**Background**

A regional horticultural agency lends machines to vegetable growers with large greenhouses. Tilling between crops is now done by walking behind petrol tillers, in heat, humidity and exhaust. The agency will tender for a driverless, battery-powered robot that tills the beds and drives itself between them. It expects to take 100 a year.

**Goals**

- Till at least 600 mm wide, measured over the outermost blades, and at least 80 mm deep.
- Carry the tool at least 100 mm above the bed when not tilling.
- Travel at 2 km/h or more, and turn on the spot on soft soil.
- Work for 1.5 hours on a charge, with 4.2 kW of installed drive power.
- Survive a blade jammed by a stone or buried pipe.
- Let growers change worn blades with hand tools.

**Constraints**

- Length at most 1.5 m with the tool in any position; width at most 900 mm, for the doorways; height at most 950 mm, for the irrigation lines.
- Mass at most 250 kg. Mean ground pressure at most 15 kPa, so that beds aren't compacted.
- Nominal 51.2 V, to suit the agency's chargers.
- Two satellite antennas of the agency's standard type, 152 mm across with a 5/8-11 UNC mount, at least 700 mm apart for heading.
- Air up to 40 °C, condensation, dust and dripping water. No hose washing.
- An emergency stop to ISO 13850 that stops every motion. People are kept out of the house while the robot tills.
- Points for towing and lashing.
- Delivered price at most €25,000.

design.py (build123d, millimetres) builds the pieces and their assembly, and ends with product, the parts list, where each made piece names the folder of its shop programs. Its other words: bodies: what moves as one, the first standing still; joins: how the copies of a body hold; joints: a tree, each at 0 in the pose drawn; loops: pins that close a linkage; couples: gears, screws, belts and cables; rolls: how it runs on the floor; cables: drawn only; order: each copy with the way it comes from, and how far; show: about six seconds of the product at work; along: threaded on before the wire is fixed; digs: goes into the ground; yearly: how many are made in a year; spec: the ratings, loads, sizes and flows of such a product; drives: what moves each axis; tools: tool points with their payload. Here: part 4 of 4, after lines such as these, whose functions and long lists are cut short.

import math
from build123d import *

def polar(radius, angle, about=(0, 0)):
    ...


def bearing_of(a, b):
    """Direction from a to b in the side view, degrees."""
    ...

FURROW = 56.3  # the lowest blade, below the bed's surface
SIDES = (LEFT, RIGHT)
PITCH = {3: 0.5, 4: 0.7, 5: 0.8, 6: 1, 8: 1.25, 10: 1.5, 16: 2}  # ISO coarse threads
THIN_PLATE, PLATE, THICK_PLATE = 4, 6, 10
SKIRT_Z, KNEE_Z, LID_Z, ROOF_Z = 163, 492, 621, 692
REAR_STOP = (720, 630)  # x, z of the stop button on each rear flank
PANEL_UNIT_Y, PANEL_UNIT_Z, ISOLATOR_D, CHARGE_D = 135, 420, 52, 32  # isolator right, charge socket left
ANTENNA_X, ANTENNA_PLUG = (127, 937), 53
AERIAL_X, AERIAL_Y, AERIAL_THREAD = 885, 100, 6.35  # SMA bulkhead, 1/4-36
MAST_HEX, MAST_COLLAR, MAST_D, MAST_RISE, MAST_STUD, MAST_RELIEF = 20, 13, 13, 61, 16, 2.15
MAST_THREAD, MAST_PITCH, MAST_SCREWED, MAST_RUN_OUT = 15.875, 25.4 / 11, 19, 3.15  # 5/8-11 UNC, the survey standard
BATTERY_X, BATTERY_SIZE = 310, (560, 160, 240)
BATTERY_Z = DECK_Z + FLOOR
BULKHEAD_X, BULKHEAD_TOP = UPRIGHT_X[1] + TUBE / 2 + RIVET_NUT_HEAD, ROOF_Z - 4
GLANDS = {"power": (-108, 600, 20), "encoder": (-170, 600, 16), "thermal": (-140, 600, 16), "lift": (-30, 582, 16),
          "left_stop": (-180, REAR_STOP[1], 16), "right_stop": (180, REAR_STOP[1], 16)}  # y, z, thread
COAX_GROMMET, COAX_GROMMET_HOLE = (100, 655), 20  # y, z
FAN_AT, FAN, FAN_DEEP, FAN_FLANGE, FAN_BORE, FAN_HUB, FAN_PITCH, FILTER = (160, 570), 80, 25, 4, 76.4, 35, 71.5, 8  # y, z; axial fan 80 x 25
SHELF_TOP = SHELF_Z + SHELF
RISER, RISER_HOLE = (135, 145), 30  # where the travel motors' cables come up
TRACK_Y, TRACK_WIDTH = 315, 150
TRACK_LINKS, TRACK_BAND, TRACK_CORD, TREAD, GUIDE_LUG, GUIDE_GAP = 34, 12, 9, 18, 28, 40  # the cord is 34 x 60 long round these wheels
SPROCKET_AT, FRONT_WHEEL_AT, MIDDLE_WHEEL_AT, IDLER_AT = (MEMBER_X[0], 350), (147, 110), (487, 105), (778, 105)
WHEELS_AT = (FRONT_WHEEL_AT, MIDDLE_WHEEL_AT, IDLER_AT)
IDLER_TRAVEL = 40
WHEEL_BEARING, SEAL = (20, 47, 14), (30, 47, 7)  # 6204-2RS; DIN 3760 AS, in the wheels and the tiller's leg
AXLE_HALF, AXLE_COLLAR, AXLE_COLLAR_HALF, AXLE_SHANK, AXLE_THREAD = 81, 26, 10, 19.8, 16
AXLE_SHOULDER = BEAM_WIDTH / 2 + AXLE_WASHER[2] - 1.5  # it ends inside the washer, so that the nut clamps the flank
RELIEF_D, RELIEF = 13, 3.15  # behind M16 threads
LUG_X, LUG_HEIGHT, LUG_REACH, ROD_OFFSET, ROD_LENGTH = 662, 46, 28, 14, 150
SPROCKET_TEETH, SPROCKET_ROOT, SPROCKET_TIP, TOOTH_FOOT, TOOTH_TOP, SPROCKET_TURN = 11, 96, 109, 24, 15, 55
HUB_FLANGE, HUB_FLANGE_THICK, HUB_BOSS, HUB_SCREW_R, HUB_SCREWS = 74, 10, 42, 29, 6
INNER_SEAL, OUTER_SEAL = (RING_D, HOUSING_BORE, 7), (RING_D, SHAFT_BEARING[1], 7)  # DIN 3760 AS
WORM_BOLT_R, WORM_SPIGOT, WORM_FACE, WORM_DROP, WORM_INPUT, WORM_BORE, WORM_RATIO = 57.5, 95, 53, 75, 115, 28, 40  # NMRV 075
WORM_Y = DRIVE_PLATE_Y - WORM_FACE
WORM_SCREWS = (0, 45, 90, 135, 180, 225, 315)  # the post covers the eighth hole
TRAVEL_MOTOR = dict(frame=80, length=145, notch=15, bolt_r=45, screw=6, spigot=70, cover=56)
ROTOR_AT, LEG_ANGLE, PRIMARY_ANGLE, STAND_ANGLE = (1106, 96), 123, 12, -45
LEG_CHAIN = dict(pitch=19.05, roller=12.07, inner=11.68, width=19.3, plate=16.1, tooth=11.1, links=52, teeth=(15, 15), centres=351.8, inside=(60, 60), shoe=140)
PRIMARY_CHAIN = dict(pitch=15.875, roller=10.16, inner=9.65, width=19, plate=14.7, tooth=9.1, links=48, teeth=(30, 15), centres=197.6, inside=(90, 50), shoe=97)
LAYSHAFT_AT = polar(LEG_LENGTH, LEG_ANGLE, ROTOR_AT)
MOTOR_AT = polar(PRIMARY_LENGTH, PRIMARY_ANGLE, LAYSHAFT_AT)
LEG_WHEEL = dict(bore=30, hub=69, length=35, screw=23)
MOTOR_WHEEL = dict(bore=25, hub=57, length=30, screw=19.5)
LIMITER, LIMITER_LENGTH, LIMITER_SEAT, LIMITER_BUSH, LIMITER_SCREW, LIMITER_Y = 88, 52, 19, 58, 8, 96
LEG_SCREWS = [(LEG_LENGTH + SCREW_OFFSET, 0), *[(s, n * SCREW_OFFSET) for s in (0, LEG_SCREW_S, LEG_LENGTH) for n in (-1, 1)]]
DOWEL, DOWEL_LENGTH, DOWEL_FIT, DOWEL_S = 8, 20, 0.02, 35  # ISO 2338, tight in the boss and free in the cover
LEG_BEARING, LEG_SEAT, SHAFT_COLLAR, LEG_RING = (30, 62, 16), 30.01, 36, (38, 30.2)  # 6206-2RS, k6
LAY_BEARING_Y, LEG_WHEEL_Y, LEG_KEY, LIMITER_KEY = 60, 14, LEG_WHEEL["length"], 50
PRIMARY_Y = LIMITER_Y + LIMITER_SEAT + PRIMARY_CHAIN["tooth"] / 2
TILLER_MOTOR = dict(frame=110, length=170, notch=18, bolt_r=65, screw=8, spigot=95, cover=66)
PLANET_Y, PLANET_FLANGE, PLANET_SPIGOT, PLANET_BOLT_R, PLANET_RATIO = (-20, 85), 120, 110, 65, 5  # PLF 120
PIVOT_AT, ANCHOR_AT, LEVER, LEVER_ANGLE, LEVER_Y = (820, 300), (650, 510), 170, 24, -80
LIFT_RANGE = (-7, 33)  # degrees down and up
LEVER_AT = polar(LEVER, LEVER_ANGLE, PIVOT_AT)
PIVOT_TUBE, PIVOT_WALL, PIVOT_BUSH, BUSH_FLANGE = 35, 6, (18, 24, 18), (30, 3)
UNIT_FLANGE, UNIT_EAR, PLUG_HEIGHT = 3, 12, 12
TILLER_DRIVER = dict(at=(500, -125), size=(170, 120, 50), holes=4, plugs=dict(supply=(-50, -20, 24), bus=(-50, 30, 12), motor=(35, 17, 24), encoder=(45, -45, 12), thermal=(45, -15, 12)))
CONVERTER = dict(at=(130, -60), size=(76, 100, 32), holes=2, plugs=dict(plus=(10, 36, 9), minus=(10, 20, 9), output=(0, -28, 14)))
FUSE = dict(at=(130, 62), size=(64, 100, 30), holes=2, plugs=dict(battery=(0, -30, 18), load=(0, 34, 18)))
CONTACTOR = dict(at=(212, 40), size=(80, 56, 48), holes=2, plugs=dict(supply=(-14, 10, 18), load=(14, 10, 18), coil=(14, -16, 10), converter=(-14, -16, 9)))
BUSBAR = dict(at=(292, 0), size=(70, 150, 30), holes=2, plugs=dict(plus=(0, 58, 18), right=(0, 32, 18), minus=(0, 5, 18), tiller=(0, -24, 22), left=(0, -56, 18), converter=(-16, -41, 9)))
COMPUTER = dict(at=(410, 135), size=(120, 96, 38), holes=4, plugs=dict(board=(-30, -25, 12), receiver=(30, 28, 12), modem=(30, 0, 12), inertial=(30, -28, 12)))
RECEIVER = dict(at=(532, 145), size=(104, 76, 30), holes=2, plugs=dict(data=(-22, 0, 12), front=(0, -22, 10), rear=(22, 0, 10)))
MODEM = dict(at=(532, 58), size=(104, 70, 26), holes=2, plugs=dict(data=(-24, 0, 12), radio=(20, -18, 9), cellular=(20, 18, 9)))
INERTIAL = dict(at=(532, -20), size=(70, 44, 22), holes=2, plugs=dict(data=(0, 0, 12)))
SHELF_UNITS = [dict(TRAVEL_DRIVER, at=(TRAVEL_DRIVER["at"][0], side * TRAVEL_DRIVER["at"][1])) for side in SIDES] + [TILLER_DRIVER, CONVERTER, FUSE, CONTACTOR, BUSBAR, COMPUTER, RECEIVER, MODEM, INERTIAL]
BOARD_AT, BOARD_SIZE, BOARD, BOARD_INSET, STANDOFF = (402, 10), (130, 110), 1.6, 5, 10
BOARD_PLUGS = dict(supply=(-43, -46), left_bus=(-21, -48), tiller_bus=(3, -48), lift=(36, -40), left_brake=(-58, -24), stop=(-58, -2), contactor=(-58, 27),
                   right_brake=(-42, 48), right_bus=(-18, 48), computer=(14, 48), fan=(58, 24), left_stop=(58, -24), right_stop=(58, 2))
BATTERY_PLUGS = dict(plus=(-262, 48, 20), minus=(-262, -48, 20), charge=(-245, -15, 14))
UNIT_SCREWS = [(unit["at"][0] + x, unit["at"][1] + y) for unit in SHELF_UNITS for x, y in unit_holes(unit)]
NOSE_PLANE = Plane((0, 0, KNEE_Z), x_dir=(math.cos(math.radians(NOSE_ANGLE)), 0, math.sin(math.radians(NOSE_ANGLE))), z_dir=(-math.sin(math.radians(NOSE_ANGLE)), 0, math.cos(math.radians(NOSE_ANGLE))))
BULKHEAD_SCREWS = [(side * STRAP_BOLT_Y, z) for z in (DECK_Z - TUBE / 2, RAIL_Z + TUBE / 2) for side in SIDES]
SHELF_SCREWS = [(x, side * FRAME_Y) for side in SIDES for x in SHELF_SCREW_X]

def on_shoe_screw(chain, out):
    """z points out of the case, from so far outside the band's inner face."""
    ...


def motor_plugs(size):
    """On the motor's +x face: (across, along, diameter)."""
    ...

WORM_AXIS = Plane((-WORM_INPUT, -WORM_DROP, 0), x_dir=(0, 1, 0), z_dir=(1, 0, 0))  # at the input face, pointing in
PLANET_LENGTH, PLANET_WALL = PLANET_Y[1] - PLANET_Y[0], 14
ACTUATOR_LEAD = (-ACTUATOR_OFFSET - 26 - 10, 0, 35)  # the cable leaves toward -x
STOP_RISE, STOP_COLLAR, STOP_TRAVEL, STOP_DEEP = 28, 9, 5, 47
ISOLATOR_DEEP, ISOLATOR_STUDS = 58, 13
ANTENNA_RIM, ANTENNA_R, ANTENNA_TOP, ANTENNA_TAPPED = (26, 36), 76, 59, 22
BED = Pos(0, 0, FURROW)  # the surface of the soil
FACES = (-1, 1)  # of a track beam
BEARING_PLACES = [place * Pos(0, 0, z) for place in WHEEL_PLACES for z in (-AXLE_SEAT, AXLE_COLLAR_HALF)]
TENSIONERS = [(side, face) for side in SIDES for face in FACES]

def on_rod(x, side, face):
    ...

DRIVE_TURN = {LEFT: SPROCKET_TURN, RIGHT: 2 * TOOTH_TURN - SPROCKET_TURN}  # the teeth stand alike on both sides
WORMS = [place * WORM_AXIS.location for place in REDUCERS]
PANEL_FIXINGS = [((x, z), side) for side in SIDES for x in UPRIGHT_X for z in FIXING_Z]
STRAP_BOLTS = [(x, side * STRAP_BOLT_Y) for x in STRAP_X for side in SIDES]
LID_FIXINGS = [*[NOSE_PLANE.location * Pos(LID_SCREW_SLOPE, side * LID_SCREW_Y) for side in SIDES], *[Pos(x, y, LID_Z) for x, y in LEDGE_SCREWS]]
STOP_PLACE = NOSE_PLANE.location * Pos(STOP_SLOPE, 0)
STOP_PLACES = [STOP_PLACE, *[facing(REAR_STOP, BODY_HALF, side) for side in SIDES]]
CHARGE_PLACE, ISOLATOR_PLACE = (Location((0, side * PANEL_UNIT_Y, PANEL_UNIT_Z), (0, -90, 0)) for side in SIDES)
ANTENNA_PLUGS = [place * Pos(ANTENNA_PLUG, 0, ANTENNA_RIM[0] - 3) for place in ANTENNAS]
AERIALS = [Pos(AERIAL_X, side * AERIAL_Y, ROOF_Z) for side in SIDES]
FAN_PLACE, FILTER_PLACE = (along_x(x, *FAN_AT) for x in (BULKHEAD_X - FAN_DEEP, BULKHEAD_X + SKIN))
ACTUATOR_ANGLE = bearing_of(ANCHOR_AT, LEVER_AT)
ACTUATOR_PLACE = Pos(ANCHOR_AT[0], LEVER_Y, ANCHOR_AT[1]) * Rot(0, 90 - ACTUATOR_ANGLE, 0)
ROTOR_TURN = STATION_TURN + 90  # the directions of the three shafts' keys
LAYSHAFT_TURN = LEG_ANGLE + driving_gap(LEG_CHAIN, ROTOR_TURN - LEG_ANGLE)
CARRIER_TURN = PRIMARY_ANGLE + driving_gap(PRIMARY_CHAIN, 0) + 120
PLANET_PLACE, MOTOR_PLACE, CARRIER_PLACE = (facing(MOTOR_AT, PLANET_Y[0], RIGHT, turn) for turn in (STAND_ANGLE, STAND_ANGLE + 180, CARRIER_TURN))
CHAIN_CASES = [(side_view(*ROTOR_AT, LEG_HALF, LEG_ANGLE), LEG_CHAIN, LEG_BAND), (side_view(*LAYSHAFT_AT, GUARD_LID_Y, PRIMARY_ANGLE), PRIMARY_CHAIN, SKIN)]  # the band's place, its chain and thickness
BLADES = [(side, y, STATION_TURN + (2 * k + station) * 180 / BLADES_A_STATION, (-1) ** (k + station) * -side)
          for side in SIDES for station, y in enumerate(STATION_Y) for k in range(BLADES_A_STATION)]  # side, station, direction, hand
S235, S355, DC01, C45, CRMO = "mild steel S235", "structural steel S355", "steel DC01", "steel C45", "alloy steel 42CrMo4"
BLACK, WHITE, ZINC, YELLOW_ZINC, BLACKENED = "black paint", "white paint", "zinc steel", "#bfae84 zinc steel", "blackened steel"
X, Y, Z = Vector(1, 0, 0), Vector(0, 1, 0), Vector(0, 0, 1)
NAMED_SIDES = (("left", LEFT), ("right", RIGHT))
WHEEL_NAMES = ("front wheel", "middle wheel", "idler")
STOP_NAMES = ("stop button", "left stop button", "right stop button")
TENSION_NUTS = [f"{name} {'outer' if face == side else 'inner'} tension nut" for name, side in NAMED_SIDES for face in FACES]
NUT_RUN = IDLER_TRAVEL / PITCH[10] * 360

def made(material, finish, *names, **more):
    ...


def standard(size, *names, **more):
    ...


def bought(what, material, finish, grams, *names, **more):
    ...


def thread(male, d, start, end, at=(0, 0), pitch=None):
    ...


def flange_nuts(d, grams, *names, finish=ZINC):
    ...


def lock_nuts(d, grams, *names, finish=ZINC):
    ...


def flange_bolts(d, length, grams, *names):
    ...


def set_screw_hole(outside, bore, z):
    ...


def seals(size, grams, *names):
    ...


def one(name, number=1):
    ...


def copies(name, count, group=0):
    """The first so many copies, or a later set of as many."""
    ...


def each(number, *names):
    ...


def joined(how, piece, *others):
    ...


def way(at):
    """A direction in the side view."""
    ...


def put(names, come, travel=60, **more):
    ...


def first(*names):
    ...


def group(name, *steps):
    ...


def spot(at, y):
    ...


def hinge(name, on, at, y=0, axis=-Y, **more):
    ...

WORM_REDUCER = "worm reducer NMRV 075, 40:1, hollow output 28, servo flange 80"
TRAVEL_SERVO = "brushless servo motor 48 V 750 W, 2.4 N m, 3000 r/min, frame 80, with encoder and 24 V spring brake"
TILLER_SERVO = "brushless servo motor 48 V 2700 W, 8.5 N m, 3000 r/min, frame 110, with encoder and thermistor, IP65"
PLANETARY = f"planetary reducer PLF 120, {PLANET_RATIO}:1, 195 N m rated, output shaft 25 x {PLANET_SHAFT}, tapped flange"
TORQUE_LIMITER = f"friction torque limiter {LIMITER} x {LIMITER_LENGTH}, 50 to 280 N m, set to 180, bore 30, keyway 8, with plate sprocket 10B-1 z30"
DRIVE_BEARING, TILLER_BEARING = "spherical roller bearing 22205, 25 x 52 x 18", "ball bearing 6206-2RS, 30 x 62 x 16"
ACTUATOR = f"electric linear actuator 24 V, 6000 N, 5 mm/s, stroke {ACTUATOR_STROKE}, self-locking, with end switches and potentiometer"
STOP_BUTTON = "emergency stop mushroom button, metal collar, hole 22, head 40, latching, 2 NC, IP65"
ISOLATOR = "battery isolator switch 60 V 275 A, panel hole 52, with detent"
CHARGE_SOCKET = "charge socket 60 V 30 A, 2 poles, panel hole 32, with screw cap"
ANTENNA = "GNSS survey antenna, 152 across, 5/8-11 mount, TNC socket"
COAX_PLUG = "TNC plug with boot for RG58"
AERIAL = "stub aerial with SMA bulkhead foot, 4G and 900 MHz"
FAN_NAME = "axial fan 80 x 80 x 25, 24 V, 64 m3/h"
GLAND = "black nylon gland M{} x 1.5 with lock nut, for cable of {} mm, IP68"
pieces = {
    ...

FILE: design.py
    **made(C45, ZINC, "Axle", threads=[thread(True, AXLE_THREAD, face * (AXLE_SHOULDER + RELIEF), face * AXLE_HALF) for face in FACES]),
    **made(S235, ZINC, "Axle spacer", "Spacer ring", "Leg ring"),
    **made(C45, BLACKENED, "Sprocket hub"),
    **made(CRMO, "steel", "Drive shaft", "Rotor shaft", "Layshaft"),  # from quenched and tempered bar
    **made("wear steel 450 HB", BLACK, "Sprocket"),
    **made(CRMO, "#5a504a steel", "Left blade", "Right blade"),
    **made("acetal (POM)", "black plastic", "Chain shoe"),
    **made("aluminium 5052-H32", "aluminium", "Shelf"),
    **made("aluminium 6061-T6", BLACK, "Antenna post", threads=[thread(True, 10, -MAST_STUD, -MAST_RELIEF), thread(True, MAST_THREAD, MAST_RISE + MAST_RUN_OUT, MAST_RISE + MAST_SCREWED, pitch=MAST_PITCH)]),
    **made("rubber NBR", "black rubber", "Leg gasket"),
    **made("foam", "black foam", "Lid gasket", "Ledge gasket", "Battery pad", "Guard gasket", "Guard ring"),  # the shell sheds drips and is open below: the fan's air leaves there
    **made("FR4", "green", "Control board"),

    **standard("ISO7380 M5x12", "Panel screw", finish=BLACKENED), **standard("ISO4762 M5x12", "Tail screw", finish=BLACKENED),
    **standard("ISO7380 M5x12", "Bulkhead screw"), **standard("ISO7380 M5x16", "Shelf screw"), **standard("ISO7380 M5x8", "Lid screw"),
    **standard("ISO4762 M4x20", "Fan screw"), **standard("ISO10511 M4", "Fan nut"),
    **standard("ISO4762 M3x6", "Board screw"), **standard("ISO4762 M4x8", "Unit screw"), **standard("ISO4762 M6x12", "Guard screw"),
    **standard("ISO4762 M6x16", "Pin screw", "Leg screw", "Strap screw", finish=BLACKENED), **standard("ISO4762 M6x20", "Travel motor screw"),
    **standard("ISO4762 M8x20", "Reducer screw", "Tiller motor screw", "Planetary screw", finish=BLACKENED), **standard("ISO4762 M8x25", "Sprocket screw", finish=BLACKENED),
    **standard("ISO4762 M10x12", "Lift stop screw"), **standard("ISO4026 M6x12", "Set screw"), **standard("CLINCH M5", "Clinch nut"), **standard("ISO7089 M10", "Clevis washer"), **standard("ISO7089 M20", "Axle washer", finish=YELLOW_ZINC),
    **standard(f"ROD M10x{ROD_LENGTH}", "Tension rod"), **standard("ISO4032 M10", "Rod lock nut", "Tension nut", "Tension lock nut", "Shoe lock nut"),
    **bought("slotted spring pin ISO 13337 4 x 20, light duty, 8 kN", "spring steel", "oiled spring steel", 0.8, "Shoe pin", flexible=True),
    **standard(f"ISO2338 {DOWEL}x{DOWEL_LENGTH}", "Dowel"), **standard("ISO7089 M8", "Reducer washer", finish=BLACKENED),
    **standard("BEARING 6204", "Wheel bearing inner ring", "Wheel bearing outer ring"),
    **bought(DRIVE_BEARING, "bearing steel", "steel", 60, "Drive bearing inner ring"), **bought(DRIVE_BEARING, "bearing steel", "steel", 130, "Drive bearing outer ring"),
    **bought(TILLER_BEARING, "bearing steel", "steel", 65, "Leg bearing inner ring"), **bought(TILLER_BEARING, "bearing steel", "steel", 135, "Leg bearing outer ring"),
    **flange_nuts(10, 12, "Post nut", "Leg nut"), **flange_nuts(16, 52, "Axle nut", finish=YELLOW_ZINC),
    **lock_nuts(8, 7, "Cross bolt nut"), **lock_nuts(10, 12, "Blade nut"), **lock_nuts(16, 52, "Hub nut", finish=BLACKENED),
    **flange_bolts(8, 45, 26, "Cross bolt"), **flange_bolts(10, 25, 32, "Blade bolt"), **flange_bolts(10, 80, 66, "Leg bolt"),
    **bought("short steel rivet nut M5 x 10, large flat head 13 x 1, grip 0.5 to 3", ZINC, ZINC, 2, "Panel rivet nut", "Shelf rivet nut", "Bulkhead rivet nut", threads=[thread(False, 5, -3.5, -9)]),
    **bought("brass board pillar M3, 10 high, male and female", "brass", "brass", 2, "Standoff", threads=[thread(True, 3, -6, 0), thread(False, 3, STANDOFF, STANDOFF - 6)]),
    **bought("shim ring DIN 988 10 x 16 x 1", "steel", "bright steel", 1, "Leg shim"),
    **bought("bore circlip DIN 472 52 x 2, groove 55 x 2.15", "spring steel", BLACKENED, 8.5, "Drive circlip", flexible=True),
    **bought("round-ended key 8 x 7 x 50, DIN 6885", C45, "bright steel", 21, "Reducer key", "Limiter key"),
    **bought("round-ended key 8 x 7 x 40, DIN 6885", C45, "bright steel", 17, "Planetary key"),
    **bought("round-ended key 8 x 7 x 32, DIN 6885", C45, "bright steel", 13, "Hub key"),
    **bought(f"square-ended key 8 x 7 x {LEG_KEY}, DIN 6885", C45, "bright steel", 15, "Chain wheel key"),
    **bought("clevis pin ISO2341 B 10 x 35, 3.2 mm cross hole, zinc-plated", "free-cutting steel", ZINC, 29, "Clevis pin"),
    **bought("cotter pin 3.2 x 20, DIN 94, zinc plated", "mild steel", ZINC, 1.4, "Split pin", set=True),
    **bought("flanged sintered bush 18 x 24 x 18, flange 30 x 3", "sintered bronze", "bronze", 30, "Pivot bush"),
    **seals(SEAL, 16, "Shaft seal", "Wheel seal"), **seals(INNER_SEAL, 13, "Inner drive seal"), **seals(OUTER_SEAL, 19, "Outer drive seal"),
    **bought("end cap seal 47 x 7, nbr on steel", "rubber", "black rubber", 16, "Seal cap"),
    **bought("straight grease nipple M6, short thread", ZINC, ZINC, 3, "Grease nipple", threads=[thread(True, 6, -4, 0)]),
    **bought("finished-bore sprocket 12B-1 z15, bore 30, keyway 8, M6 set screw hole", C45, "steel", 1030, "Chain wheel",
             threads=set_screw_hole(LEG_WHEEL["hub"], LEG_WHEEL["bore"], LEG_WHEEL["screw"])),
    **bought("finished-bore sprocket 10B-1 z15, bore 25, keyway 8, M6 set screw hole", C45, "steel", 600, "Motor chain wheel",
             threads=set_screw_hole(MOTOR_WHEEL["hub"], MOTOR_WHEEL["bore"], MOTOR_WHEEL["screw"])),
    **bought(TORQUE_LIMITER, "steel", "steel", 1600, "Torque limiter", threads=set_screw_hole(LIMITER, LEG_BEARING[0], LIMITER_SCREW)),
    **bought(TORQUE_LIMITER, C45, "steel", 1020, "Limiter chain wheel"),
    **bought(f"roller chain 12B-1, simplex, {LEG_CHAIN['links']} pitches", "steel", "steel", 22 * LEG_CHAIN["links"], "Leg chain"),  # it runs in grease
    **bought(f"O-ring roller chain 10B-1, simplex, {PRIMARY_CHAIN['links']} pitches", "steel", "steel", 16 * PRIMARY_CHAIN["links"], "Primary chain"),  # greased for life, as the limiter runs dry
    **bought(f"endless rubber track {TRACK_WIDTH} x 60 x {TRACK_LINKS}, steel cord", "rubber", "#26221f rubber", 6500, "Rubber track"),

    **bought(WORM_REDUCER, "aluminium", BLACK, 5400, "Worm reducer case", threads=[
        *[thread(False, 8, face * WORM_FACE, face * (WORM_FACE - 16), polar(WORM_BOLT_R, 45 * k)) for face in FACES for k in range(8)],
        *[{"male": False, "d": 6, "pitch": 1, "from": list(WORM_AXIS.from_local_coords((*hole, 0))), "to": list(WORM_AXIS.from_local_coords((*hole, 14)))}
          for hole in (polar(TRAVEL_MOTOR["bolt_r"], 45 + 90 * k) for k in range(4))]]),
    **bought(WORM_REDUCER, "steel", "steel", 1000, "Worm"), **bought(WORM_REDUCER, "bronze on iron", "steel", 2600, "Worm wheel"),
    **bought(TRAVEL_SERVO, "aluminium and steel", BLACK, 2700, "Travel motor case"), **bought(TRAVEL_SERVO, "steel", "steel", 800, "Travel motor rotor"),
    **bought(TILLER_SERVO, "aluminium and steel", BLACK, 5700, "Tiller motor case"), **bought(TILLER_SERVO, "steel", "steel", 2000, "Tiller motor rotor"),
    **bought(PLANETARY, "aluminium and steel", BLACK, 3600, "Planetary case", threads=[
        thread(False, 8, start, end, polar(PLANET_BOLT_R, 45 + 90 * k)) for start, end in ((0, PLANET_WALL), (PLANET_LENGTH, PLANET_LENGTH - PLANET_WALL)) for k in range(4)]),
    **bought(PLANETARY, "steel", "steel", 250, "Planetary sun"), **bought(PLANETARY, "steel", "steel", 1450, "Planetary carrier"),
    **bought(ACTUATOR, "aluminium and zinc", BLACK, 1340, "Actuator housing"), **bought(ACTUATOR, "stainless steel", "chrome", 480, "Actuator rod"),

    **bought("lithium iron phosphate battery 51.2 V 104 Ah, 200 A, IP65, with management board, thermistors and fused charge port", "steel case", "#2b2f33 paint", 42000, "Battery"),
    **bought("servo driver 48 V, 25 A, 50 A peak, RS485, two-channel safe torque off", "aluminium", "#30343a paint", 550, "Travel driver"),
    **bought("servo driver 48 V, 70 A, 140 A peak, RS485, two-channel safe torque off with dynamic brake", "aluminium", "#30343a paint", 1200, "Tiller driver"),
    **bought("DC converter 48 V to 24 V, 15 A, with input fuse", "aluminium", "aluminium", 400, "Converter"),
    **bought("covered fuse holder with fuse 80 V 150 A", "pa6", "black plastic", 180, "Fuse holder"),
    **bought("DC contactor 250 A, coil 24 V, with mirror contact and precharge circuit", "pa6", "black plastic", 430, "Contactor"),
    **bought("two-pole distribution block 60 V 250 A, covered, with branch fuses", "pa6", "grey plastic", 450, "Distribution block"),
    **bought("fanless navigation computer 24 V 20 W", "aluminium", "#30343a paint", 520, "Navigation computer"),
    **bought("two-antenna RTK receiver 5 V 2 W", "aluminium", "aluminium", 190, "RTK receiver"),
    **bought("4G and 900 MHz radio modem 5 V 4 W", "aluminium", "#30343a paint", 170, "Modem"),
    **bought("inertial measuring unit 5 V 0.5 W", "aluminium", "#b02a20 paint", 70, "Inertial unit"),
    **bought(FAN_NAME, "pbt, glass-filled", "black plastic", 44, "Fan frame"), **bought(FAN_NAME, "pbt, glass-filled", "dark grey plastic", 30, "Fan rotor"),
    **bought("finger guard for an 80 mm fan, with filter mat under a snap-on cover", "pa6", "black plastic", 16, "Fan filter"),
    **bought(STOP_BUTTON, "zinc", "chrome", 25, "Stop button body", threads=[thread(True, 22, -13, 0, pitch=1.5)]),
    **bought(STOP_BUTTON, "pa6", "red plastic", 14, "Stop button head"), **bought(STOP_BUTTON, "pa6", "grey plastic", 28, "Stop button contacts"),
    **bought(STOP_BUTTON, "pa6", "grey plastic", 4, "Stop button nut", threads=[thread(False, 22, 0, 6, pitch=1.5)]),
    **bought(ISOLATOR, "pa6", "black plastic", 170, "Isolator", threads=[thread(True, ISOLATOR_D, -20, 0, pitch=1.5)]),
    **bought(ISOLATOR, "pa6", "red plastic", 20, "Isolator knob"),
    **bought(ISOLATOR, "pa6", "black plastic", 8, "Isolator nut", threads=[thread(False, ISOLATOR_D, 0, 7, pitch=1.5)]),
    **bought(CHARGE_SOCKET, "pa6", "black plastic", 55, "Charge socket", threads=[thread(True, CHARGE_D, -14, 0, pitch=1.5)]),
    **bought(CHARGE_SOCKET, "pa6", "black plastic", 4, "Charge socket nut", threads=[thread(False, CHARGE_D, 0, 5, pitch=1.5)]),
    **bought(ANTENNA, "aluminium", "#8d8f92 paint", 300, "Antenna base", threads=[thread(False, MAST_THREAD, 0, ANTENNA_TAPPED, pitch=MAST_PITCH),
                                                                                   thread(True, 11.1, ANTENNA_RIM[0] - 10, ANTENNA_RIM[0], (ANTENNA_PLUG, 0), 0.9)]),
    **bought(ANTENNA, "tpe", "#d8402c plastic", 25, "Antenna bumper"), **bought(ANTENNA, "asa", "white plastic", 90, "Antenna dome"),
    **bought(COAX_PLUG, "brass", "nickel", 14, "Antenna plug", threads=[thread(False, 11.1, 0, -7, pitch=0.9)]), **bought(COAX_PLUG, "rubber", "black rubber", 1, "Plug boot"),
    **bought(AERIAL, "tpe", "black plastic", 11, "Aerial", threads=[thread(True, AERIAL_THREAD, -11, 0, pitch=0.7)]),
    **bought(AERIAL, "brass", "brass", 0.4, "Aerial nut", threads=[thread(False, AERIAL_THREAD, 0, 2, pitch=0.7)]),
    **bought(GLAND.format(20, "7 to 13"), "pa6", "black plastic", 13, "Power gland", threads=[thread(True, 20, -9, 0, pitch=1.5)]),
    **bought(GLAND.format(20, "7 to 13"), "pa6", "black plastic", 2, "Power gland nut", threads=[thread(False, 20, 0, 6, pitch=1.5)]),
    **bought(GLAND.format(16, "4 to 8"), "pa6", "black plastic", 8, "Signal gland", threads=[thread(True, 16, -9, 0, pitch=1.5)]),
    **bought(GLAND.format(16, "4 to 8"), "pa6", "black plastic", 1.5, "Signal gland nut", threads=[thread(False, 16, 0, 5, pitch=1.5)]),
    **bought("rubber grommet for an 8 mm hole, 8 x 5, 1.5 mm panel", "rubber", "black rubber", 0.4, "Antenna grommet", flexible=True),
    **bought("rubber grommet for a 20 mm hole, 20 x 15, 1.5 mm panel", "rubber", "black rubber", 2, "Bulkhead grommet", flexible=True),
    **bought("rubber grommet for a 30 mm hole, 30 x 26, 6 mm panel", "rubber", "black rubber", 4, "Shelf grommet", flexible=True),
}

BLADE_NAMES = [one("Left blade" if hand > 0 else "Right blade", sum(other[3] == hand for other in BLADES[:k + 1])) for k, (*_, hand) in enumerate(BLADES)]
HALF_ROTOR = len(BLADES) // 2
LEDGE_NUTS = copies("Clinch nut", len(LID_FIXINGS))[2:]
STRAP_BOSSES = [one("Screw boss", len(LEG_SCREWS) + k + 1) for k in range(len(STRAP_BOLTS))]
UNIT_NAMES = [*copies("Travel driver", 2), *each(1, "Tiller driver", "Converter", "Fuse holder", "Contactor", "Distribution block", "Navigation computer", "RTK receiver", "Modem", "Inertial unit")]


def on_shaft(number):
    return each(number, "Chain wheel", "Chain wheel key", "Set screw", "Leg ring")


bodies = {
    "frame": [],
    **{f"{name} track": [*each(n + 1, "Drive shaft", "Reducer key", "Hub key", "Worm wheel", "Drive bearing inner ring", "Spacer ring", "Sprocket hub", "Sprocket", "Hub nut"),
                         *copies("Sprocket screw", HUB_SCREWS, n)] for n, (name, _) in enumerate(NAMED_SIDES)},
    **{f"{name} motor": each(n + 1, "Worm", "Travel motor rotor") for n, (name, _) in enumerate(NAMED_SIDES)},
    **{f"{name} {wheel_name}": [one("Wheel", 3 * n + k + 1), *copies("Wheel bearing outer ring", 2, 3 * n + k), *copies("Wheel seal", 2, 3 * n + k)]
       for n, (name, _) in enumerate(NAMED_SIDES) for k, wheel_name in enumerate(WHEEL_NAMES)},
    **{f"{name} tensioner": [one("Axle", 3 * n + 3), *[copy for piece in ("Wheel bearing inner ring", "Axle spacer", "Axle nut") for copy in copies(piece, 2, 3 * n + 2)],
                             *[copy for piece in ("Yoke plate", "Yoke block", "Tension rod", "Rod lock nut", "Tension lock nut") for copy in copies(piece, 2, n)]] for n, (name, _) in enumerate(NAMED_SIDES)},
    **{nut: [one("Tension nut", t + 1)] for t, nut in enumerate(TENSION_NUTS)},
    "lift": [*each(1, "Pivot tube", "Lift lever", "Leg band", "Leg gasket", "Long housing", "Seal cap", "Leg chain", "Primary chain", "Stand plate", "Motor plate", "Stand gusset", "Planetary case", "Tiller motor case",
                   "Guard back", "Guard gasket", "Guard ring", "Guard band", "Guard lid"),
             *[copy for name in ("Lift arm", "Lift stop", "Pivot bush", "Leg plate", "Dowel boss", "Dowel", "Grease nipple", "Tiller bracket", "Guard post", "Guard screw",
                                 "Chain shoe", "Shoe boss", "Shoe screw", "Shoe pin", "Shoe lock nut") for copy in copies(name, 2)],
             *[copy for name in ("Bolt boss", "Leg bolt", "Leg nut", "Leg bearing outer ring", "Tiller motor screw", "Planetary screw") for copy in copies(name, 4)],
             *copies("Short housing", 3), *copies("Shaft seal", 3), *copies("Leg shim", 8), *copies("Screw boss", len(LEG_SCREWS)), *copies("Leg screw", len(LEG_SCREWS))],
    "rotor": ["Rotor shaft-1", *on_shaft(1), *BLADE_NAMES,
              *[copy for name in ("Leg bearing inner ring", "Rotor tube", "Wrap cup", "Cross bolt", "Cross bolt nut") for copy in copies(name, 2)],
              *[copy for name in ("Blade socket", "Blade bolt", "Blade nut") for copy in copies(name, len(BLADES))]],
    "layshaft": [*each(1, "Layshaft", "Torque limiter", "Limiter key"), "Set screw-3", *on_shaft(2), *copies("Leg bearing inner ring", 2, 1)],
    "limiter": ["Limiter chain wheel-1"],
    "planet carrier": [*each(1, "Planetary carrier", "Motor chain wheel", "Planetary key"), "Set screw-4"],
    "tiller motor": each(1, "Planetary sun", "Tiller motor rotor"),
    "actuator swing": ["Actuator housing-1"],
    "actuator": ["Actuator rod-1", "Clevis pin-2", "Clevis washer-2", "Split pin-2"],
    **{name: [one("Stop button head", k + 1)] for k, name in enumerate(STOP_NAMES)},
    "isolator": ["Isolator knob-1"],
    "fan": ["Fan rotor-1"],
}

joins = [
    *[join for n in (1, 2) for join in (
        *joined("weld", one("Track beam", n), *copies("Cross member", 2), *copies("Beam rib", 2, n - 1), *copies("Tension lug", 2, n - 1)),
        *joined("weld", one("Sill", n), *copies("Cross member", 2), *copies("Battery bearer", 2), *copies("Cross tube", 2), *copies("Upright", 3, n - 1), one("Drive plate", n),
                *copies("Tow eye", 2, n - 1)),
        *joined("weld", one("Bumper stub", n), one("Sill", n), "Bumper-1"),
        *joined("weld", one("Shield stub", n), one("Upright", 3 * n - 2), "Battery shield-1"),
        *joined("weld", one("Top rail", n), "Anchor tube-1", *copies("Upright", 3, n - 1), one("Drive plate", n)),
        *joined("weld", one("Drive post", n), "Cross member-1", one("Drive housing", n)),
        *joined("weld", one("Hitch plate", n), one("Upright", 3 * n)),
        *joined("press", one("Drive shaft", n), one("Drive bearing inner ring", n)),
        *joined("press", one("Drive housing", n), *each(n, "Inner drive seal", "Outer drive seal")),
        *joined("weld", one("Battery bearer", n), *STRAP_BOSSES[2 * n - 2:2 * n]),
        *joined("press", one("Pivot bush", n), "Pivot tube-1"),
        *joined("press", one("Dowel", n), one("Dowel boss", n)),
        *joined("press", one("Shoe pin", n), one("Chain shoe", n)),
        *joined("weld", one("Rotor tube", n), one("Wrap cup", n), *copies("Blade socket", HALF_ROTOR, n - 1)))],
    ["Anchor tab-1", "Anchor tube-1", "weld"],
    ["Battery shield-1", "Bumper-1", "weld"],
    *joined("glue", "Battery-1", *copies("Battery pad", 4)),
    *[[one("Yoke plate", n), one("Yoke block", n), "weld"] for n in range(1, 5)],
    *[[one("Panel rivet nut", k + 1), one("Upright", k // 2 + 1), "crimp"] for k in range(len(PANEL_FIXINGS))],
    *[[one("Shelf rivet nut", k + 1), one("Top rail", k // 3 + 1), "crimp"] for k in range(len(SHELF_SCREWS))],
    *[[one("Bulkhead rivet nut", k + 1), "Cross tube-1" if k < 2 else "Anchor tube-1", "crimp"] for k in range(len(BULKHEAD_SCREWS))],
    *[[one(name, k + 1), one("Wheel", k // 2 + 1), "press"] for name in ("Wheel bearing outer ring", "Wheel seal") for k in range(len(BEARING_PLACES))],
    *joined("weld", "Nose-1", "Left side-1", "Right side-1", "Lid tab-1"),
    *joined("weld", "Rear cover-1", "Left side-1", "Right side-1", "Antenna plate-2"),
    *joined("weld", "Gutter-1", "Left side-1", "Right side-1"),
    *joined("weld", "Lid top-1", "Left cheek-1", "Right cheek-1", "Antenna plate-1"),
    *joined("press", "Lid tab-1", *copies("Clinch nut", 2)), *joined("press", "Gutter-1", *LEDGE_NUTS),
    ["Lid gasket-1", "Left side-1", "glue"], ["Lid gasket-2", "Right side-1", "glue"], ["Ledge gasket-1", "Gutter-1", "glue"],
    *joined("weld", "Pivot tube-1", *copies("Lift arm", 2), *copies("Lift stop", 2), "Lift lever-1"),
    *joined("weld", "Leg plate-2", "Leg band-1", *copies("Bolt boss", 4), *copies("Dowel boss", 2), *copies("Screw boss", len(LEG_SCREWS)), "Short housing-2", "Long housing-1"),
    *joined("weld", "Leg plate-1", "Short housing-1", "Short housing-3"),
    ["Leg band-1", "Shoe boss-1", "weld"], *joined("weld", "Guard band-1", "Guard lid-1", "Shoe boss-2"),
    *joined("weld", "Guard back-1", *copies("Guard post", 2)), *joined("glue", "Guard back-1", "Guard gasket-1", "Guard ring-1"),
    *joined("weld", "Stand plate-1", *copies("Tiller bracket", 2), "Motor plate-1"), *joined("weld", "Stand gusset-1", "Stand plate-1", "Motor plate-1"),
    *joined("press", "Rotor shaft-1", *copies("Leg bearing inner ring", 2)), *joined("press", "Layshaft-1", *copies("Leg bearing inner ring", 2, 1)),
    *[[seal, housing, "press"] for seal, housing in zip((*copies("Shaft seal", 3), "Seal cap-1"), ("Short housing-1", "Short housing-2", "Long housing-1", "Short housing-3"))],
]

LIFT_STROKE = [round(math.dist(ANCHOR_AT, polar(LEVER, LEVER_ANGLE + angle, PIVOT_AT)) - math.dist(ANCHOR_AT, LEVER_AT), 1) for angle in LIFT_RANGE[::-1]]
SWINGS = [bearing_of(ANCHOR_AT, polar(LEVER, LEVER_ANGLE + angle, PIVOT_AT)) - ACTUATOR_ANGLE for angle in range(LIFT_RANGE[0], LIFT_RANGE[1] + 1)]
ACTUATOR_SWING = [math.floor(10 * min(SWINGS)) / 10, math.ceil(10 * max(SWINGS)) / 10]
ISOLATOR_AT = (BED * ISOLATOR_PLACE).position

joints = [
    *[hinge(f"{name} track", "frame", SPROCKET_AT, side * TRACK_Y) for name, side in NAMED_SIDES],
    *[hinge(f"{name} motor", "frame", (SPROCKET_AT[0] - WORM_INPUT, SPROCKET_AT[1] - WORM_DROP), side * WORM_Y, X) for name, side in NAMED_SIDES],
    # The axle nuts are slackened too before an idler slides; its range ends at the tight track, though slot and rods leave 12 more for wear
    *[{"name": f"{name} tensioner", "type": "slide", "on": "frame", "moves": f"{name} tensioner", "at": spot(IDLER_AT, side * TRACK_Y), "axis": list(X), "range": [-IDLER_TRAVEL, 0],
       "after": {nut: NUT_RUN for nut in TENSION_NUTS if nut.startswith(name)}, "holds_by": [one("Axle spacer", 6 * n + 5), one("Track beam", n + 1)]} for n, (name, side) in enumerate(NAMED_SIDES)],
    *[{"name": nut, "type": "screw", "on": f"{nut.split()[0]} tensioner", "moves": nut, "at": list((BED * on_rod(LUG_X + THICK_PLATE, *where)).position), "axis": list(X), "pitch": PITCH[10], "range": [0, NUT_RUN]}
      for nut, where in zip(TENSION_NUTS, TENSIONERS)],
    *[hinge(f"{name} {wheel_name}", f"{name} tensioner" if at == IDLER_AT else "frame", at, side * TRACK_Y) for name, side in NAMED_SIDES for wheel_name, at in zip(WHEEL_NAMES, WHEELS_AT)],
    hinge("lift", "frame", PIVOT_AT, range=list(LIFT_RANGE)),
    hinge("rotor", "lift", ROTOR_AT),
    hinge("layshaft", "lift", LAYSHAFT_AT),
    hinge("limiter", "layshaft", LAYSHAFT_AT, PRIMARY_Y, holds_by=each(1, "Torque limiter", "Limiter chain wheel")),  # it slips only when a blade is stopped
    hinge("planet carrier", "lift", MOTOR_AT, PRIMARY_Y),
    hinge("tiller motor", "lift", MOTOR_AT, PLANET_Y[0]),
    hinge("actuator swing", "frame", ANCHOR_AT, LEVER_Y, range=ACTUATOR_SWING),
    {"name": "actuator", "type": "slide", "on": "actuator swing", "moves": "actuator", "at": spot(LEVER_AT, LEVER_Y), "axis": list(way(ACTUATOR_ANGLE)), "range": LIFT_STROKE},
    *[{"name": name, "type": "slide", "on": "frame", "moves": name, "at": list((BED * place).position), "axis": list(-Plane(place).z_dir), "range": [0, STOP_TRAVEL],
       "holds_by": each(k + 1, "Stop button head", "Stop button body")} for k, (name, place) in enumerate(zip(STOP_NAMES, STOP_PLACES))],
    {"name": "isolator", "type": "hinge", "on": "frame", "moves": "isolator", "at": list(ISOLATOR_AT), "axis": list(X), "range": [0, 90], "holds_by": ["Isolator knob-1", "Isolator-1"]},
    {"name": "fan", "type": "hinge", "on": "frame", "moves": "fan", "at": list((BED * FAN_PLACE).position), "axis": list(X)},
]

couples = [
    *[{"follows": f"{name} motor", "drive": f"{name} track", "ratio": WORM_RATIO, "between": each(n + 1, "Worm", "Worm wheel"), "unit": True} for n, (name, _) in enumerate(NAMED_SIDES)],
    *[{"follows": f"{name} {wheel_name}", "drive": f"{name} track", "between": [one("Wheel", 3 * n + k + 1), one("Sprocket", n + 1)], "belt": one("Rubber track", n + 1)}
      for n, (name, _) in enumerate(NAMED_SIDES) for k, wheel_name in enumerate(WHEEL_NAMES)],
    {"follows": "layshaft", "drive": "rotor", "between": ["Chain wheel-2", "Chain wheel-1"], "belt": "Leg chain-1"},
    {"follows": "planet carrier", "drive": "layshaft", "between": ["Motor chain wheel-1", "Limiter chain wheel-1"], "belt": "Primary chain-1"},
    {"follows": "tiller motor", "drive": "planet carrier", "ratio": PLANET_RATIO, "between": each(1, "Planetary sun", "Planetary carrier"), "unit": True},
]


def wheel_steps(n, k, side):
    """A wheel is built on the bench and slides into its beam; the idler gets its two tensioners once it is in."""
    number, out = 3 * n + k + 1, side * Y
    rings = [each(2 * number - 1 + j, "Wheel bearing inner ring", "Wheel bearing outer ring") for j in (0, 1)]
    steps = [group(f"wheel {number}", first(one("Wheel", number)), put(rings[0], -out), put(one("Axle", number), out, 120), put(rings[1], out, 80),
                   *[put(copy, face * Y) for name in ("Wheel seal", "Axle spacer") for copy, face in zip(copies(name, 2, number - 1), FACES)]),
             put(f"@wheel {number}", (-X, -Z, X)[k], 150)]
    for j, face in enumerate(FACES):
        if k == 2:
            t = 2 * n + j + 1
            steps += [group(f"yoke {t}", first(one("Yoke plate", t)), put(one("Yoke block", t), -X, 20)), put(f"@yoke {t}", face * Y, 30),
                      put(one("Rod lock nut", t), -Z), put(one("Tension nut", t), -Z), put(one("Tension rod", t), -X, 160), put(one("Tension lock nut", t), -X, 70)]
        else:
            steps.append(put(one("Axle washer", 4 * n + 2 * k + j + 1), face * Y, 25))
        steps.append(put(one("Axle nut", 2 * number - 1 + j), face * Y, 25))
    return steps


def drive_steps(n, side):
    """The shaft goes in first; the reducer slides on to it from the middle, and is screwed where the shaft holds it."""
    out, number = side * Y, n + 1
    return [group(f"drive shaft {number}", first(one("Drive shaft", number)), put(each(number, "Drive bearing inner ring", "Drive bearing outer ring"), out, 100)),
            put(f"@drive shaft {number}", out, 220), *[put(one(name, number), out, 80) for name in ("Drive circlip", "Spacer ring", "Outer drive seal")],
            put(one("Inner drive seal", number), -out, 140), put(each(number, "Reducer key", "Hub key"), way(DRIVE_TURN[side]), 20),
            group(f"gear motor {number}", first(*each(number, "Worm reducer case", "Worm", "Worm wheel")), put(each(number, "Travel motor case", "Travel motor rotor"), -X),
                  put(copies("Travel motor screw", 4, n), -X, 30)),
            {"put": [f"@gear motor {number}"], "path": [list(-115 * out), list(400 * Z)]},
            put(copies("Reducer washer", len(WORM_SCREWS), n), out, 10), put(copies("Reducer screw", len(WORM_SCREWS), n), out, 22)]


def sprocket_steps(n, side):
    out, number = side * Y, n + 1
    return [group(f"sprocket {number}", first(one("Sprocket", number)), put(one("Sprocket hub", number), out), put(copies("Sprocket screw", HUB_SCREWS, n), out, 30)),
            put(f"@sprocket {number}", out, 80), put(one("Hub nut", number), out, 30),
            {"put": [one("Rubber track", number)], "in_place": "wound"}]  # it is endless, and is levered over the wheels with the idler forward


def half_rotor_steps(n, side):
    out, span = side * Y, range(n * HALF_ROTOR, (n + 1) * HALF_ROTOR)
    return [group(f"half rotor {n + 1}", first(one("Rotor tube", n + 1)), put(one("Wrap cup", n + 1), -out, 20),
                  *[put(one("Blade socket", k + 1), way(BLADES[k][2]), 30) for k in span],
                  *[step for k in span for radial in [way(BLADES[k][2])] for step in (put(BLADE_NAMES[k], radial, 50), put(one("Blade bolt", k + 1), -out, 30), put(one("Blade nut", k + 1), out, 20))]),
            put(f"@half rotor {n + 1}", out, 120), put(one("Cross bolt", n + 1), way(ROTOR_TURN), 170), put(one("Cross bolt nut", n + 1), -way(ROTOR_TURN), 15)]


def keyed_wheel(number, turn):
    return [put(one("Chain wheel key", number), way(turn), 15), put(one("Chain wheel", number), -Y, 160), put(one("Set screw", number), way(turn), 20), put(one("Leg ring", number), -Y, 130)]


def shoe_steps(number):
    """The screw is run in by hand until the shoe holds the slack strand snug, and locked."""
    return [put(one("Shoe lock nut", number), SHOE_OUT[number - 1], 10), put(one("Shoe screw", number), SHOE_OUT[number - 1], 50)]


def leg_bolt_steps(pair):
    """Pair 0 holds the motor stand, pair 1 the arms."""
    return [put(copies("Leg shim", 4, pair), (way(STAND_ANGLE), -Z)[pair], 300), put(copies("Leg bolt", 2, pair), Y, 85), put(copies("Leg nut", 2, pair), -Y, 15)]


def leg_bearing(number, come):
    return put(each(number, "Leg bearing inner ring", "Leg bearing outer ring"), come, 130)


def antenna_steps(n):
    return [put(one("Antenna post", n), Z, 30), put(one("Post nut", n), -Z, 20), put(one("Antenna grommet", n), Z, 10),
            put(each(n, "Antenna base", "Antenna bumper", "Antenna dome"), Z, 30), put(each(n, "Antenna plug", "Plug boot"), -Z, 10)]


SLOPE_OUT, STAND_UP = NOSE_PLANE.z_dir, way(STAND_ANGLE + 90)
SHOE_OUT = [Plane(place * on_shoe_screw(chain, 0)).z_dir for place, chain, _ in CHAIN_CASES]

order = [
    first(*copies("Cross member", 2)),
    *[put(one("Track beam", n + 1), side * Y) for n, side in enumerate(SIDES)],
    put(copies("Beam rib", 4), -Z, 100), put(copies("Sill", 2), Z), put([*copies("Battery bearer", 2), *copies("Cross tube", 2)], Z), put(STRAP_BOSSES, Z, 50),
    put(copies("Bumper stub", 2), -X), put("Bumper-1", -X), put(copies("Tow eye", 4), -Z),
    put([*copies("Upright", 6), *copies("Drive plate", 2), *copies("Drive post", 2)], Z),
    put([*copies("Top rail", 2), *copies("Drive housing", 2)], Z), put("Anchor tube-1", Z), put("Anchor tab-1", Z), put(copies("Hitch plate", 2), -X, 120),
    put(copies("Shield stub", 2), -X), put("Battery shield-1", -X),
    *[put(one("Tension lug", t + 1), face * Y, 20) for t, (_, face) in enumerate(TENSIONERS)],
    *[put(copies("Panel rivet nut", 6, n), side * Y, 15) for n, side in enumerate(SIDES)],
    put(copies("Shelf rivet nut", 6), Z, 15), put(copies("Bulkhead rivet nut", 4), X, 15),
    *[step for n, side in enumerate(SIDES) for k in (2, 0, 1) for step in wheel_steps(n, k, side)],
    put("Floor-1", Z, 400),
    *[step for n, side in enumerate(SIDES) for step in drive_steps(n, side)],
    put("Battery-1", Z, 400), put(copies("Battery pad", 4), Z, 20), put(copies("Battery strap", 2), Z, 400), put(copies("Strap screw", 4), Z, 20),
    group("bulkhead", first("Bulkhead-1"), put(["Power gland-1", *copies("Signal gland", 5), "Bulkhead grommet-1"], X, 15), put(["Power gland nut-1", *copies("Signal gland nut", 5)], -X, 15),
          put(each(1, "Fan frame", "Fan rotor"), -X, 20), put("Fan filter-1", X, 20),
          *[put(copies("Fan nut", 2, n), side * Y, 20) for n, side in enumerate(SIDES)], put(copies("Fan screw", 4), X, 25)),
    {"put": ["@bulkhead"], "path": [list(45 * X), list(560 * Z)]},
    *[{"put": [screw], "path": [list(20 * X), list(300 * Z)]} for screw in copies("Bulkhead screw", 2)], put(copies("Bulkhead screw", 2, 1), X, 20),

    group("swing frame", first("Pivot tube-1"), *[put(one("Lift arm", n + 1), side * Y, 180) for n, side in enumerate(SIDES)], put("Lift lever-1", -Y, 120),
          *[put(one(name, n + 1), side * Y, 30) for name in ("Lift stop", "Pivot bush") for n, side in enumerate(SIDES)]),
    group("rotor shaft", first("Rotor shaft-1"), leg_bearing(2, Y), *keyed_wheel(1, ROTOR_TURN), leg_bearing(1, -Y)),
    group("layshaft", first("Layshaft-1"), leg_bearing(4, Y), *keyed_wheel(2, LAYSHAFT_TURN), leg_bearing(3, -Y)),
    group("leg cover", first("Leg plate-1"), put(["Short housing-1", "Short housing-3"], -Y, 20), put("Grease nipple-1", -Y, 10)),
    group("leg", first("Leg plate-2"), put(["Short housing-2", "Long housing-1"], Y, 20), put("Leg band-1", -Y), put("Shoe boss-1", SHOE_OUT[0], 10),
          put([*copies("Bolt boss", 4), *copies("Dowel boss", 2), *copies("Screw boss", len(LEG_SCREWS))], -Y), put(copies("Dowel", 2), -Y, 25), put("Grease nipple-2", Y, 10),
          put("@rotor shaft", -Y, 200), put("@layshaft", -Y, 200), {"put": ["Leg chain-1"], "in_place": "wound"}, put("Chain shoe-1", -Y), *shoe_steps(1), put("Shoe pin-1", -Y, 40),
          put("Leg gasket-1", -Y, 140), put("@leg cover", -Y, 140),
          put(copies("Leg screw", len(LEG_SCREWS)), -Y, 20), put(["Shaft seal-1", "Seal cap-1"], -Y, 110), put(["Shaft seal-2", "Shaft seal-3"], Y, 110)),
    group("motor stand", first("Stand plate-1"), put(copies("Tiller bracket", 2), -STAND_UP, 20), put("Motor plate-1", STAND_UP, 20), put("Stand gusset-1", STAND_UP, 20)),

    group("tiller gear motor", first(*each(1, "Planetary case", "Planetary sun", "Planetary carrier")), put(each(1, "Tiller motor case", "Tiller motor rotor"), -Y), put(copies("Tiller motor screw", 4), -Y, 30)),
    group("guard back", first("Guard back-1"), put(copies("Guard post", 2), Y, 20), put("Guard gasket-1", Y, 20), put("Guard ring-1", -Y, 20)),
    group("guard", first("Guard lid-1"), put("Guard band-1", -Y, 20), put("Shoe boss-2", SHOE_OUT[1], 10), *shoe_steps(2), put("Chain shoe-2", -SHOE_OUT[1], 20), put("Shoe pin-2", -Y, 40)),
    group("tiller head", first("@leg"), put("@swing frame", way(LEG_ANGLE + 90), 150), *leg_bolt_steps(1), put("@motor stand", way(LEG_ANGLE - 90), 120), *leg_bolt_steps(0),
          put("@tiller gear motor", -Y, 250), put("@guard back", Y, 65), put(copies("Planetary screw", 4), Y, 25),
          put("Limiter key-1", way(LAYSHAFT_TURN), 15), put(each(1, "Torque limiter", "Limiter chain wheel"), Y, 58), put("Set screw-3", way(LAYSHAFT_TURN), 28),
          put("Planetary key-1", way(CARRIER_TURN), 15), put("Motor chain wheel-1", Y, 50), put("Set screw-4", way(CARRIER_TURN), 14),
          {"put": ["Primary chain-1"], "in_place": "wound"}, put("@guard", Y, 63), put(copies("Guard screw", 2), Y, 15)),
    put("@tiller head", X, 300),  # for work inside leg or guard it comes off again by its two pivot pins and a clevis pin
    *[step for n, side in enumerate(SIDES) for step in (put(one("Pivot pin", n + 1), side * Y, 40), put(copies("Pin screw", 3, n), side * Y, 20), put(one("Lift stop screw", n + 1), -side * Y, 25))],
    put(each(1, "Actuator housing", "Actuator rod"), way(ACTUATOR_ANGLE + 90), 120), put(copies("Clevis pin", 2), -Y, 40),
    put(copies("Clevis washer", 2), Y, 10), put(copies("Split pin", 2), Z, 20),

    group("shelf", first("Shelf-1"), put([*UNIT_NAMES, *copies("Standoff", 4), *copies("Shelf grommet", 2)], Z, 30), put(copies("Unit screw", len(UNIT_SCREWS)), Z, 15),
          put("Control board-1", Z, 30), put(copies("Board screw", 4), Z, 10)),
    put("@shelf", Z, 250), put(copies("Shelf screw", 6), Z, 20),
    group("shell", first("Nose-1"), put("Lid tab-1", -SLOPE_OUT, 20), put("Left side-1", -Y), put("Right side-1", Y), put("Gutter-1", Z), put("Rear cover-1", Z), put("Antenna plate-2", -Z, 30),
          put(copies("Clinch nut", 2), -SLOPE_OUT, 10), put(LEDGE_NUTS, Z, 10), put([*copies("Lid gasket", 2), "Ledge gasket-1"], Z, 20),
          put(each(1, "Stop button body", "Stop button head"), SLOPE_OUT, 20), put("Stop button nut-1", -SLOPE_OUT, 20), put("Stop button contacts-1", -SLOPE_OUT, 20),
          *[step for n, side in enumerate(SIDES) for step in (put(each(n + 2, "Stop button body", "Stop button head"), side * Y, 20),
                                                              *[put(one(name, n + 2), -side * Y, 20) for name in ("Stop button nut", "Stop button contacts")])],
          put(each(1, "Isolator", "Isolator knob"), -X, 65), put("Charge socket-1", -X, 40), put(each(1, "Isolator nut", "Charge socket nut"), X, 65),
          put(copies("Aerial", 2), Z, 15), put(copies("Aerial nut", 2), -Z, 15), *antenna_steps(2)),
    put("@shell", Z, 560),  # isolator, charge socket and front stop button have their leads on already, and these are plugged in from above; the rear buttons' plugs are joined through the open tail
    *[put([*copies("Panel screw", 4, n), *copies("Tail screw", 2, n)], side * Y, 20) for n, side in enumerate(SIDES)],
    *[step for n, side in enumerate(SIDES) for step in (*sprocket_steps(n, side), *half_rotor_steps(n, side))],
    group("lid", first("Lid top-1"), put("Left cheek-1", -Y, 30), put("Right cheek-1", Y, 30), put("Antenna plate-1", -Z, 30), *antenna_steps(1)),
    put("@lid", Z, 100), put(copies("Lid screw", 2), SLOPE_OUT, 20), put(copies("Lid screw", len(LID_FIXINGS))[2:], Z, 20),
]


def lead(d, colour, *corners, bodies=()):
    """A cable along straight runs, bent at each corner to a little over three diameters; bodies names the body of each corner that isn't on the frame."""
    corners = [Vector(p) + FURROW * Z for p in corners]
    ways = [(b - a).normalized() for a, b in zip(corners, corners[1:])]
    on = [*["frame"] * (len(corners) - len(bodies)), *bodies]
    through = [[on[0], corners[0], ways[0]]]
    for body, p, before, after in zip(on[1:], corners[1:], ways, ways[1:]):
        cut = 3.2 * d * math.tan(math.radians(before.get_angle(after) / 2))
        through += [[body, p - before * cut, before], [body, p + after * cut, after]] if cut > 1 else [[body, p, after]]
    through.append([on[-1], corners[-1], ways[-1]])
    return {"d": d, "finish": f"{colour} rubber", "through": [[body, [round(v, 1) for v in p], [round(v, 3) for v in w]] for body, p, w in through]}


def plug(unit, name):
    x, y, _ = unit["plugs"][name]
    return Vector(unit["at"][0] + x, unit["at"][1] + y, SHELF_TOP + unit["size"][2] + PLUG_HEIGHT)


def board_plug(name):
    """Beside the header's row of pins."""
    return Vector(BOARD_AT[0] + BOARD_PLUGS[name][0] + 2, BOARD_AT[1] + BOARD_PLUGS[name][1] + 2, SHELF_TOP + STANDOFF + BOARD)


def battery_plug(name):
    return Vector(BATTERY_X + BATTERY_PLUGS[name][0], BATTERY_PLUGS[name][1], BATTERY_Z + BATTERY_SIZE[2] + PLUG_HEIGHT)


def over(point, z):
    return Vector(point.X, point.Y, z)


def jumper(d, colour, start, end, z, *by):
    """Up from one plug, across at the height z, down into another."""
    return lead(d, colour, start, over(start, z), *[(*p, z) for p in by], over(end, z), end)


def motor_plug(place, size, name, clear=0):
    across, along, _ = motor_plugs(size)[name]
    return (place * Pos(size["frame"] / 2 + PLUG_HEIGHT + clear, across, along)).position


def riser_lead(d, colour, n, name, offset, end, z, *by):
    """From a travel motor up through the shelf's grommet."""
    start, hole = motor_plug(WORMS[n], TRAVEL_MOTOR, name), Vector(RISER[0] + offset[0], SIDES[n] * (RISER[1] + offset[1]))
    return lead(d, colour, start, over(start, 360), over(hole, 440), over(hole, z), *[(*p, z) for p in by], over(end, z), end)


def through_gland(name, start):
    y, z, _ = GLANDS[name]
    return [start, over(start, z), (BULKHEAD_X - 25, y, z), (BULKHEAD_X + 70, y, z)]


def tiller_lead(d, colour, name, at_driver, y):
    """Down in a slack loop to the pivot tube, where the lift bends it least, and up to the motor."""
    lie, end = PIVOT_AT[1] + PIVOT_TUBE / 2 + d / 2 + 1, motor_plug(MOTOR_PLACE, TILLER_MOTOR, name)
    return lead(d, colour, *through_gland(name, plug(TILLER_DRIVER, at_driver)), (PIVOT_AT[0] - 70, y, lie), (PIVOT_AT[0] + 45, y, lie), (930, end.Y, end.Z + 4),
                motor_plug(MOTOR_PLACE, TILLER_MOTOR, name, 1.7 * d + 4), end, bodies=["lift"] * 5)


def through_grommet(start, offset, end):
    y, z = COAX_GROMMET[0] + offset[0], COAX_GROMMET[1] + offset[1]
    return [start, over(start, 600), (BULKHEAD_X - 30, y, z), (BULKHEAD_X + 30, y, z), (BULKHEAD_X + 90, y, ROOF_Z - 22), over(end, ROOF_Z - 22), end]


LEFT_DRIVER, RIGHT_DRIVER = SHELF_UNITS[:2]
ISOLATOR_IN, ISOLATOR_OUT = ((ISOLATOR_PLACE * Pos(13, side * ISOLATOR_STUDS, 11 - ISOLATOR_DEEP)).position for side in SIDES)
STOP_TERMINAL, CHARGE_TERMINAL = (STOP_PLACE * Pos(9.85, 0, 7 - STOP_DEEP)).position, (CHARGE_PLACE * Pos(0, 0, -34)).position
REAR_STOP_TERMINALS = [(place * Pos(-9.85, 0, 7 - STOP_DEEP)).position for place in STOP_PLACES[1:]]
FRONT_BOOT, REAR_BOOT = ((place * Pos(0, 0, -40)).position for place in ANTENNA_PLUGS)
FAN_LEAD = (FAN_PLACE * Pos(-FAN / 2, 0, FAN_FLANGE / 2)).position
ACTUATOR_GLAND = [(ACTUATOR_PLACE * Pos(ACTUATOR_LEAD) * Pos(-clear, 0)).position for clear in (60, 0)]

#   51.2 V, 150 A: battery + > fuse > isolator > contactor > distribution block, in 25 mm2; battery - > distribution block
#     left and right travel driver, 25 A each, 50 A peak, 2 x 4 mm2 > motor lead 4 x 2.5 mm2; the encoder lead comes back to the driver
#     tiller driver, 60 A, 120 A peak, 2 x 16 mm2 > motor lead 3 x 8 mm2 in silicone; encoder and thermistor leads come back to the driver
#     charge socket, 30 A > the battery's fused charge port
#   24 V, 15 A: converter, fed from the contactor's live side > control board
#     contactor coil 0.2 A, with its mirror contact in the same lead; two motor brakes 0.5 A each; lift actuator 4 A, with its potentiometer in the same lead;
#     navigation computer 1 A, with its serial line; fan 0.1 A
#     stop buttons, all three in series in each channel: one NC contact feeds the contactor's coil, the relay of the lift's power and one torque-off input of each driver; the other feeds the brakes,
#       the lift's reversing relays and the second torque-off input. Either stops every axis, and the tiller's driver then shorts its motor to brake the blades.
#       The board reads both channels and the mirror contact, and doesn't close the contactor again unless all three have dropped
#     three leads from the board to the drivers, each with RS485 and the two torque-off wires
#   5 V, 2 A: navigation computer > RTK receiver, modem, inertial unit; coaxial leads from the receiver to both antennas, from the modem to both aerials
# The plugs on the board's headers and in the rear stop buttons' leads, the ties that lace the tiller's leads to the pivot tube, and the front antenna's service loop are not drawn
cables = [
    jumper(10, "red", battery_plug("plus"), plug(FUSE, "battery"), 564),
    jumper(10, "red", ISOLATOR_IN, plug(FUSE, "load"), 564),
    lead(10, "red", ISOLATOR_OUT, over(ISOLATOR_OUT, 535), (110, 128, 585), over(plug(CONTACTOR, "supply"), 585), plug(CONTACTOR, "supply")),
    jumper(10, "red", plug(CONTACTOR, "load"), plug(BUSBAR, "plus"), 582),
    lead(10, "black", battery_plug("minus"), over(battery_plug("minus"), 535), (110, -56, 585), over(plug(BUSBAR, "minus"), 585), plug(BUSBAR, "minus")),
    lead(8, "black", CHARGE_TERMINAL, (battery_plug("charge").X, -PANEL_UNIT_Y, PANEL_UNIT_Z), (battery_plug("charge").X, -PANEL_UNIT_Y, 476), over(battery_plug("charge"), 476), battery_plug("charge")),
    jumper(10, "orange", plug(BUSBAR, "left"), plug(LEFT_DRIVER, "supply"), 570),
    jumper(10, "orange", plug(BUSBAR, "right"), plug(RIGHT_DRIVER, "supply"), 570, (330, 78)),
    jumper(15, "orange", plug(BUSBAR, "tiller"), plug(TILLER_DRIVER, "supply"), 600),
    jumper(4, "red", plug(CONTACTOR, "converter"), plug(CONVERTER, "plus"), 564),
    jumper(4, "black", plug(BUSBAR, "converter"), plug(CONVERTER, "minus"), 552),
    jumper(7, "grey", plug(CONVERTER, "output"), board_plug("supply"), 556, (322, -84)),
    jumper(5, "grey", board_plug("contactor"), plug(CONTACTOR, "coil"), 566, (300, 18)),
    lead(6, "yellow", STOP_TERMINAL, STOP_TERMINAL + NOSE_PLANE.x_dir * 102, over(board_plug("stop"), (STOP_TERMINAL + NOSE_PLANE.x_dir * 102).Z), board_plug("stop")),
    *[lead(6, "yellow", start, over(start, 588), (545, start.Y, 588), (BULKHEAD_X - 32, start.Y, REAR_STOP[1]), (BULKHEAD_X - 32, end.Y, REAR_STOP[1]), end)
      for start, end in zip([board_plug(f"{name}_stop") for name, _ in NAMED_SIDES], REAR_STOP_TERMINALS)],
    *[cable for n, ((name, side), driver) in enumerate(zip(NAMED_SIDES, SHELF_UNITS)) for cable in (
        riser_lead(9, "black", n, "power", (6, 0), plug(driver, "motor"), 566),
        riser_lead(6, "green", n, "encoder", (-5, 6), plug(driver, "encoder"), 580),
        riser_lead(5, "grey", n, "brake", (-5, -6), board_plug(f"{name}_brake"), 608, (250, side * 100)),
        jumper(5, "blue", board_plug(f"{name}_bus"), plug(driver, "bus"), 583))],
    jumper(5, "blue", board_plug("tiller_bus"), plug(TILLER_DRIVER, "bus"), 568),
    lead(3, "red", board_plug("fan"), over(board_plug("fan"), FAN_LEAD.Z), FAN_LEAD - 40 * Y, FAN_LEAD),
    jumper(6, "grey", board_plug("computer"), plug(COMPUTER, "board"), 560),
    *[jumper(4.5, "black", plug(COMPUTER, name), plug(unit, "data"), z) for name, unit, z in (("receiver", RECEIVER, 554), ("modem", MODEM, 554), ("inertial", INERTIAL, 562))],
    lead(4.5, "black", plug(RECEIVER, "front"), over(plug(RECEIVER, "front"), 586), (460, 94, 586), (400, 69, 604), (330, 40, 604), over(FRONT_BOOT, 604), FRONT_BOOT),
    lead(4.5, "black", *through_grommet(plug(RECEIVER, "rear"), (0, 3.5), REAR_BOOT)),
    *[lead(3, "black", *through_grommet(plug(MODEM, name), (3 * side, -3), (place * Pos(0, 0, -11)).position)) for name, side, place in zip(("radio", "cellular"), SIDES, AERIALS)],
    tiller_lead(13, "black", "power", "motor", -122),
    tiller_lead(7, "black", "encoder", "encoder", -156),
    tiller_lead(5, "#b9a45a", "thermal", "thermal", -142),
    lead(7, "black", *through_gland("lift", board_plug("lift"))[:3], (BULKHEAD_X + 55, *GLANDS["lift"][:2]), (700, -30, 660), *ACTUATOR_GLAND, bodies=["actuator swing"] * 2),
]


def travel(distance):
    """So far ahead, with the sprockets turned to match."""
    return {"roll": distance, **{f"{name} track": round(math.degrees(distance / (SPROCKET_ROOT + TRACK_CORD))) for name, _ in NAMED_SIDES}}


product = {
    "name": "Tracked greenhouse tilling robot",
    "yearly": 100,
    "pieces": pieces,
    "bodies": bodies,
    "joins": joins,
    "joints": joints,
    "loops": [{"between": ["actuator", "lift"], "at": spot(LEVER_AT, LEVER_Y), "axis": list(-Y)}],
    "couples": couples,
    "drives": [
        *[{"joint": f"{name} track", "by": each(n + 1, "Travel motor case", "Travel motor rotor"), "rated": 69, "peak": 139, "speed": 396, "brake": True} for n, (name, _) in enumerate(NAMED_SIDES)],
        {"joint": "actuator", "by": each(1, "Actuator housing", "Actuator rod"), "rated": 6000, "peak": 6000, "speed": 5, "brake": True},
        {"joint": "rotor", "by": each(1, "Tiller motor case", "Tiller motor rotor"), "rated": 78, "peak": 150, "speed": 1800, "brake": False},
    ],
    "tools": [{"on": "Rotor shaft-1", "at": spot(ROTOR_AT, 0), "payload_kg": 10}],  # clinging soil
    "rolls": {"along": list(-X), "wheels": []},  # it runs on its tracks: no wheel touches the ground
    "digs": [*BLADE_NAMES],
    "cables": cables,
    "order": order,
    "show": [
        {"move": {**travel(400), "rotor": 900}, "seconds": 2, "steady": True},
        {"move": {**travel(500), "rotor": 1200, "actuator": LIFT_STROKE[0]}, "seconds": 1.5},
        {"move": {**travel(700)}, "seconds": 1},
        {"move": {**travel(1000), "rotor": 2160, "actuator": 0}, "seconds": 2, "steady": True},
    ],
    "spec": {
        "grams": 230000,
        "volts": 51.2, "watts": 4200, "run_hours": 1.5,
        "loads": [{"joint": "rotor", "newton_metres": 180}, {"joint": "actuator", "newtons": 6000}, *[{"joint": f"{name} track", "newton_metres": 139} for name, _ in NAMED_SIDES]],
    },
}
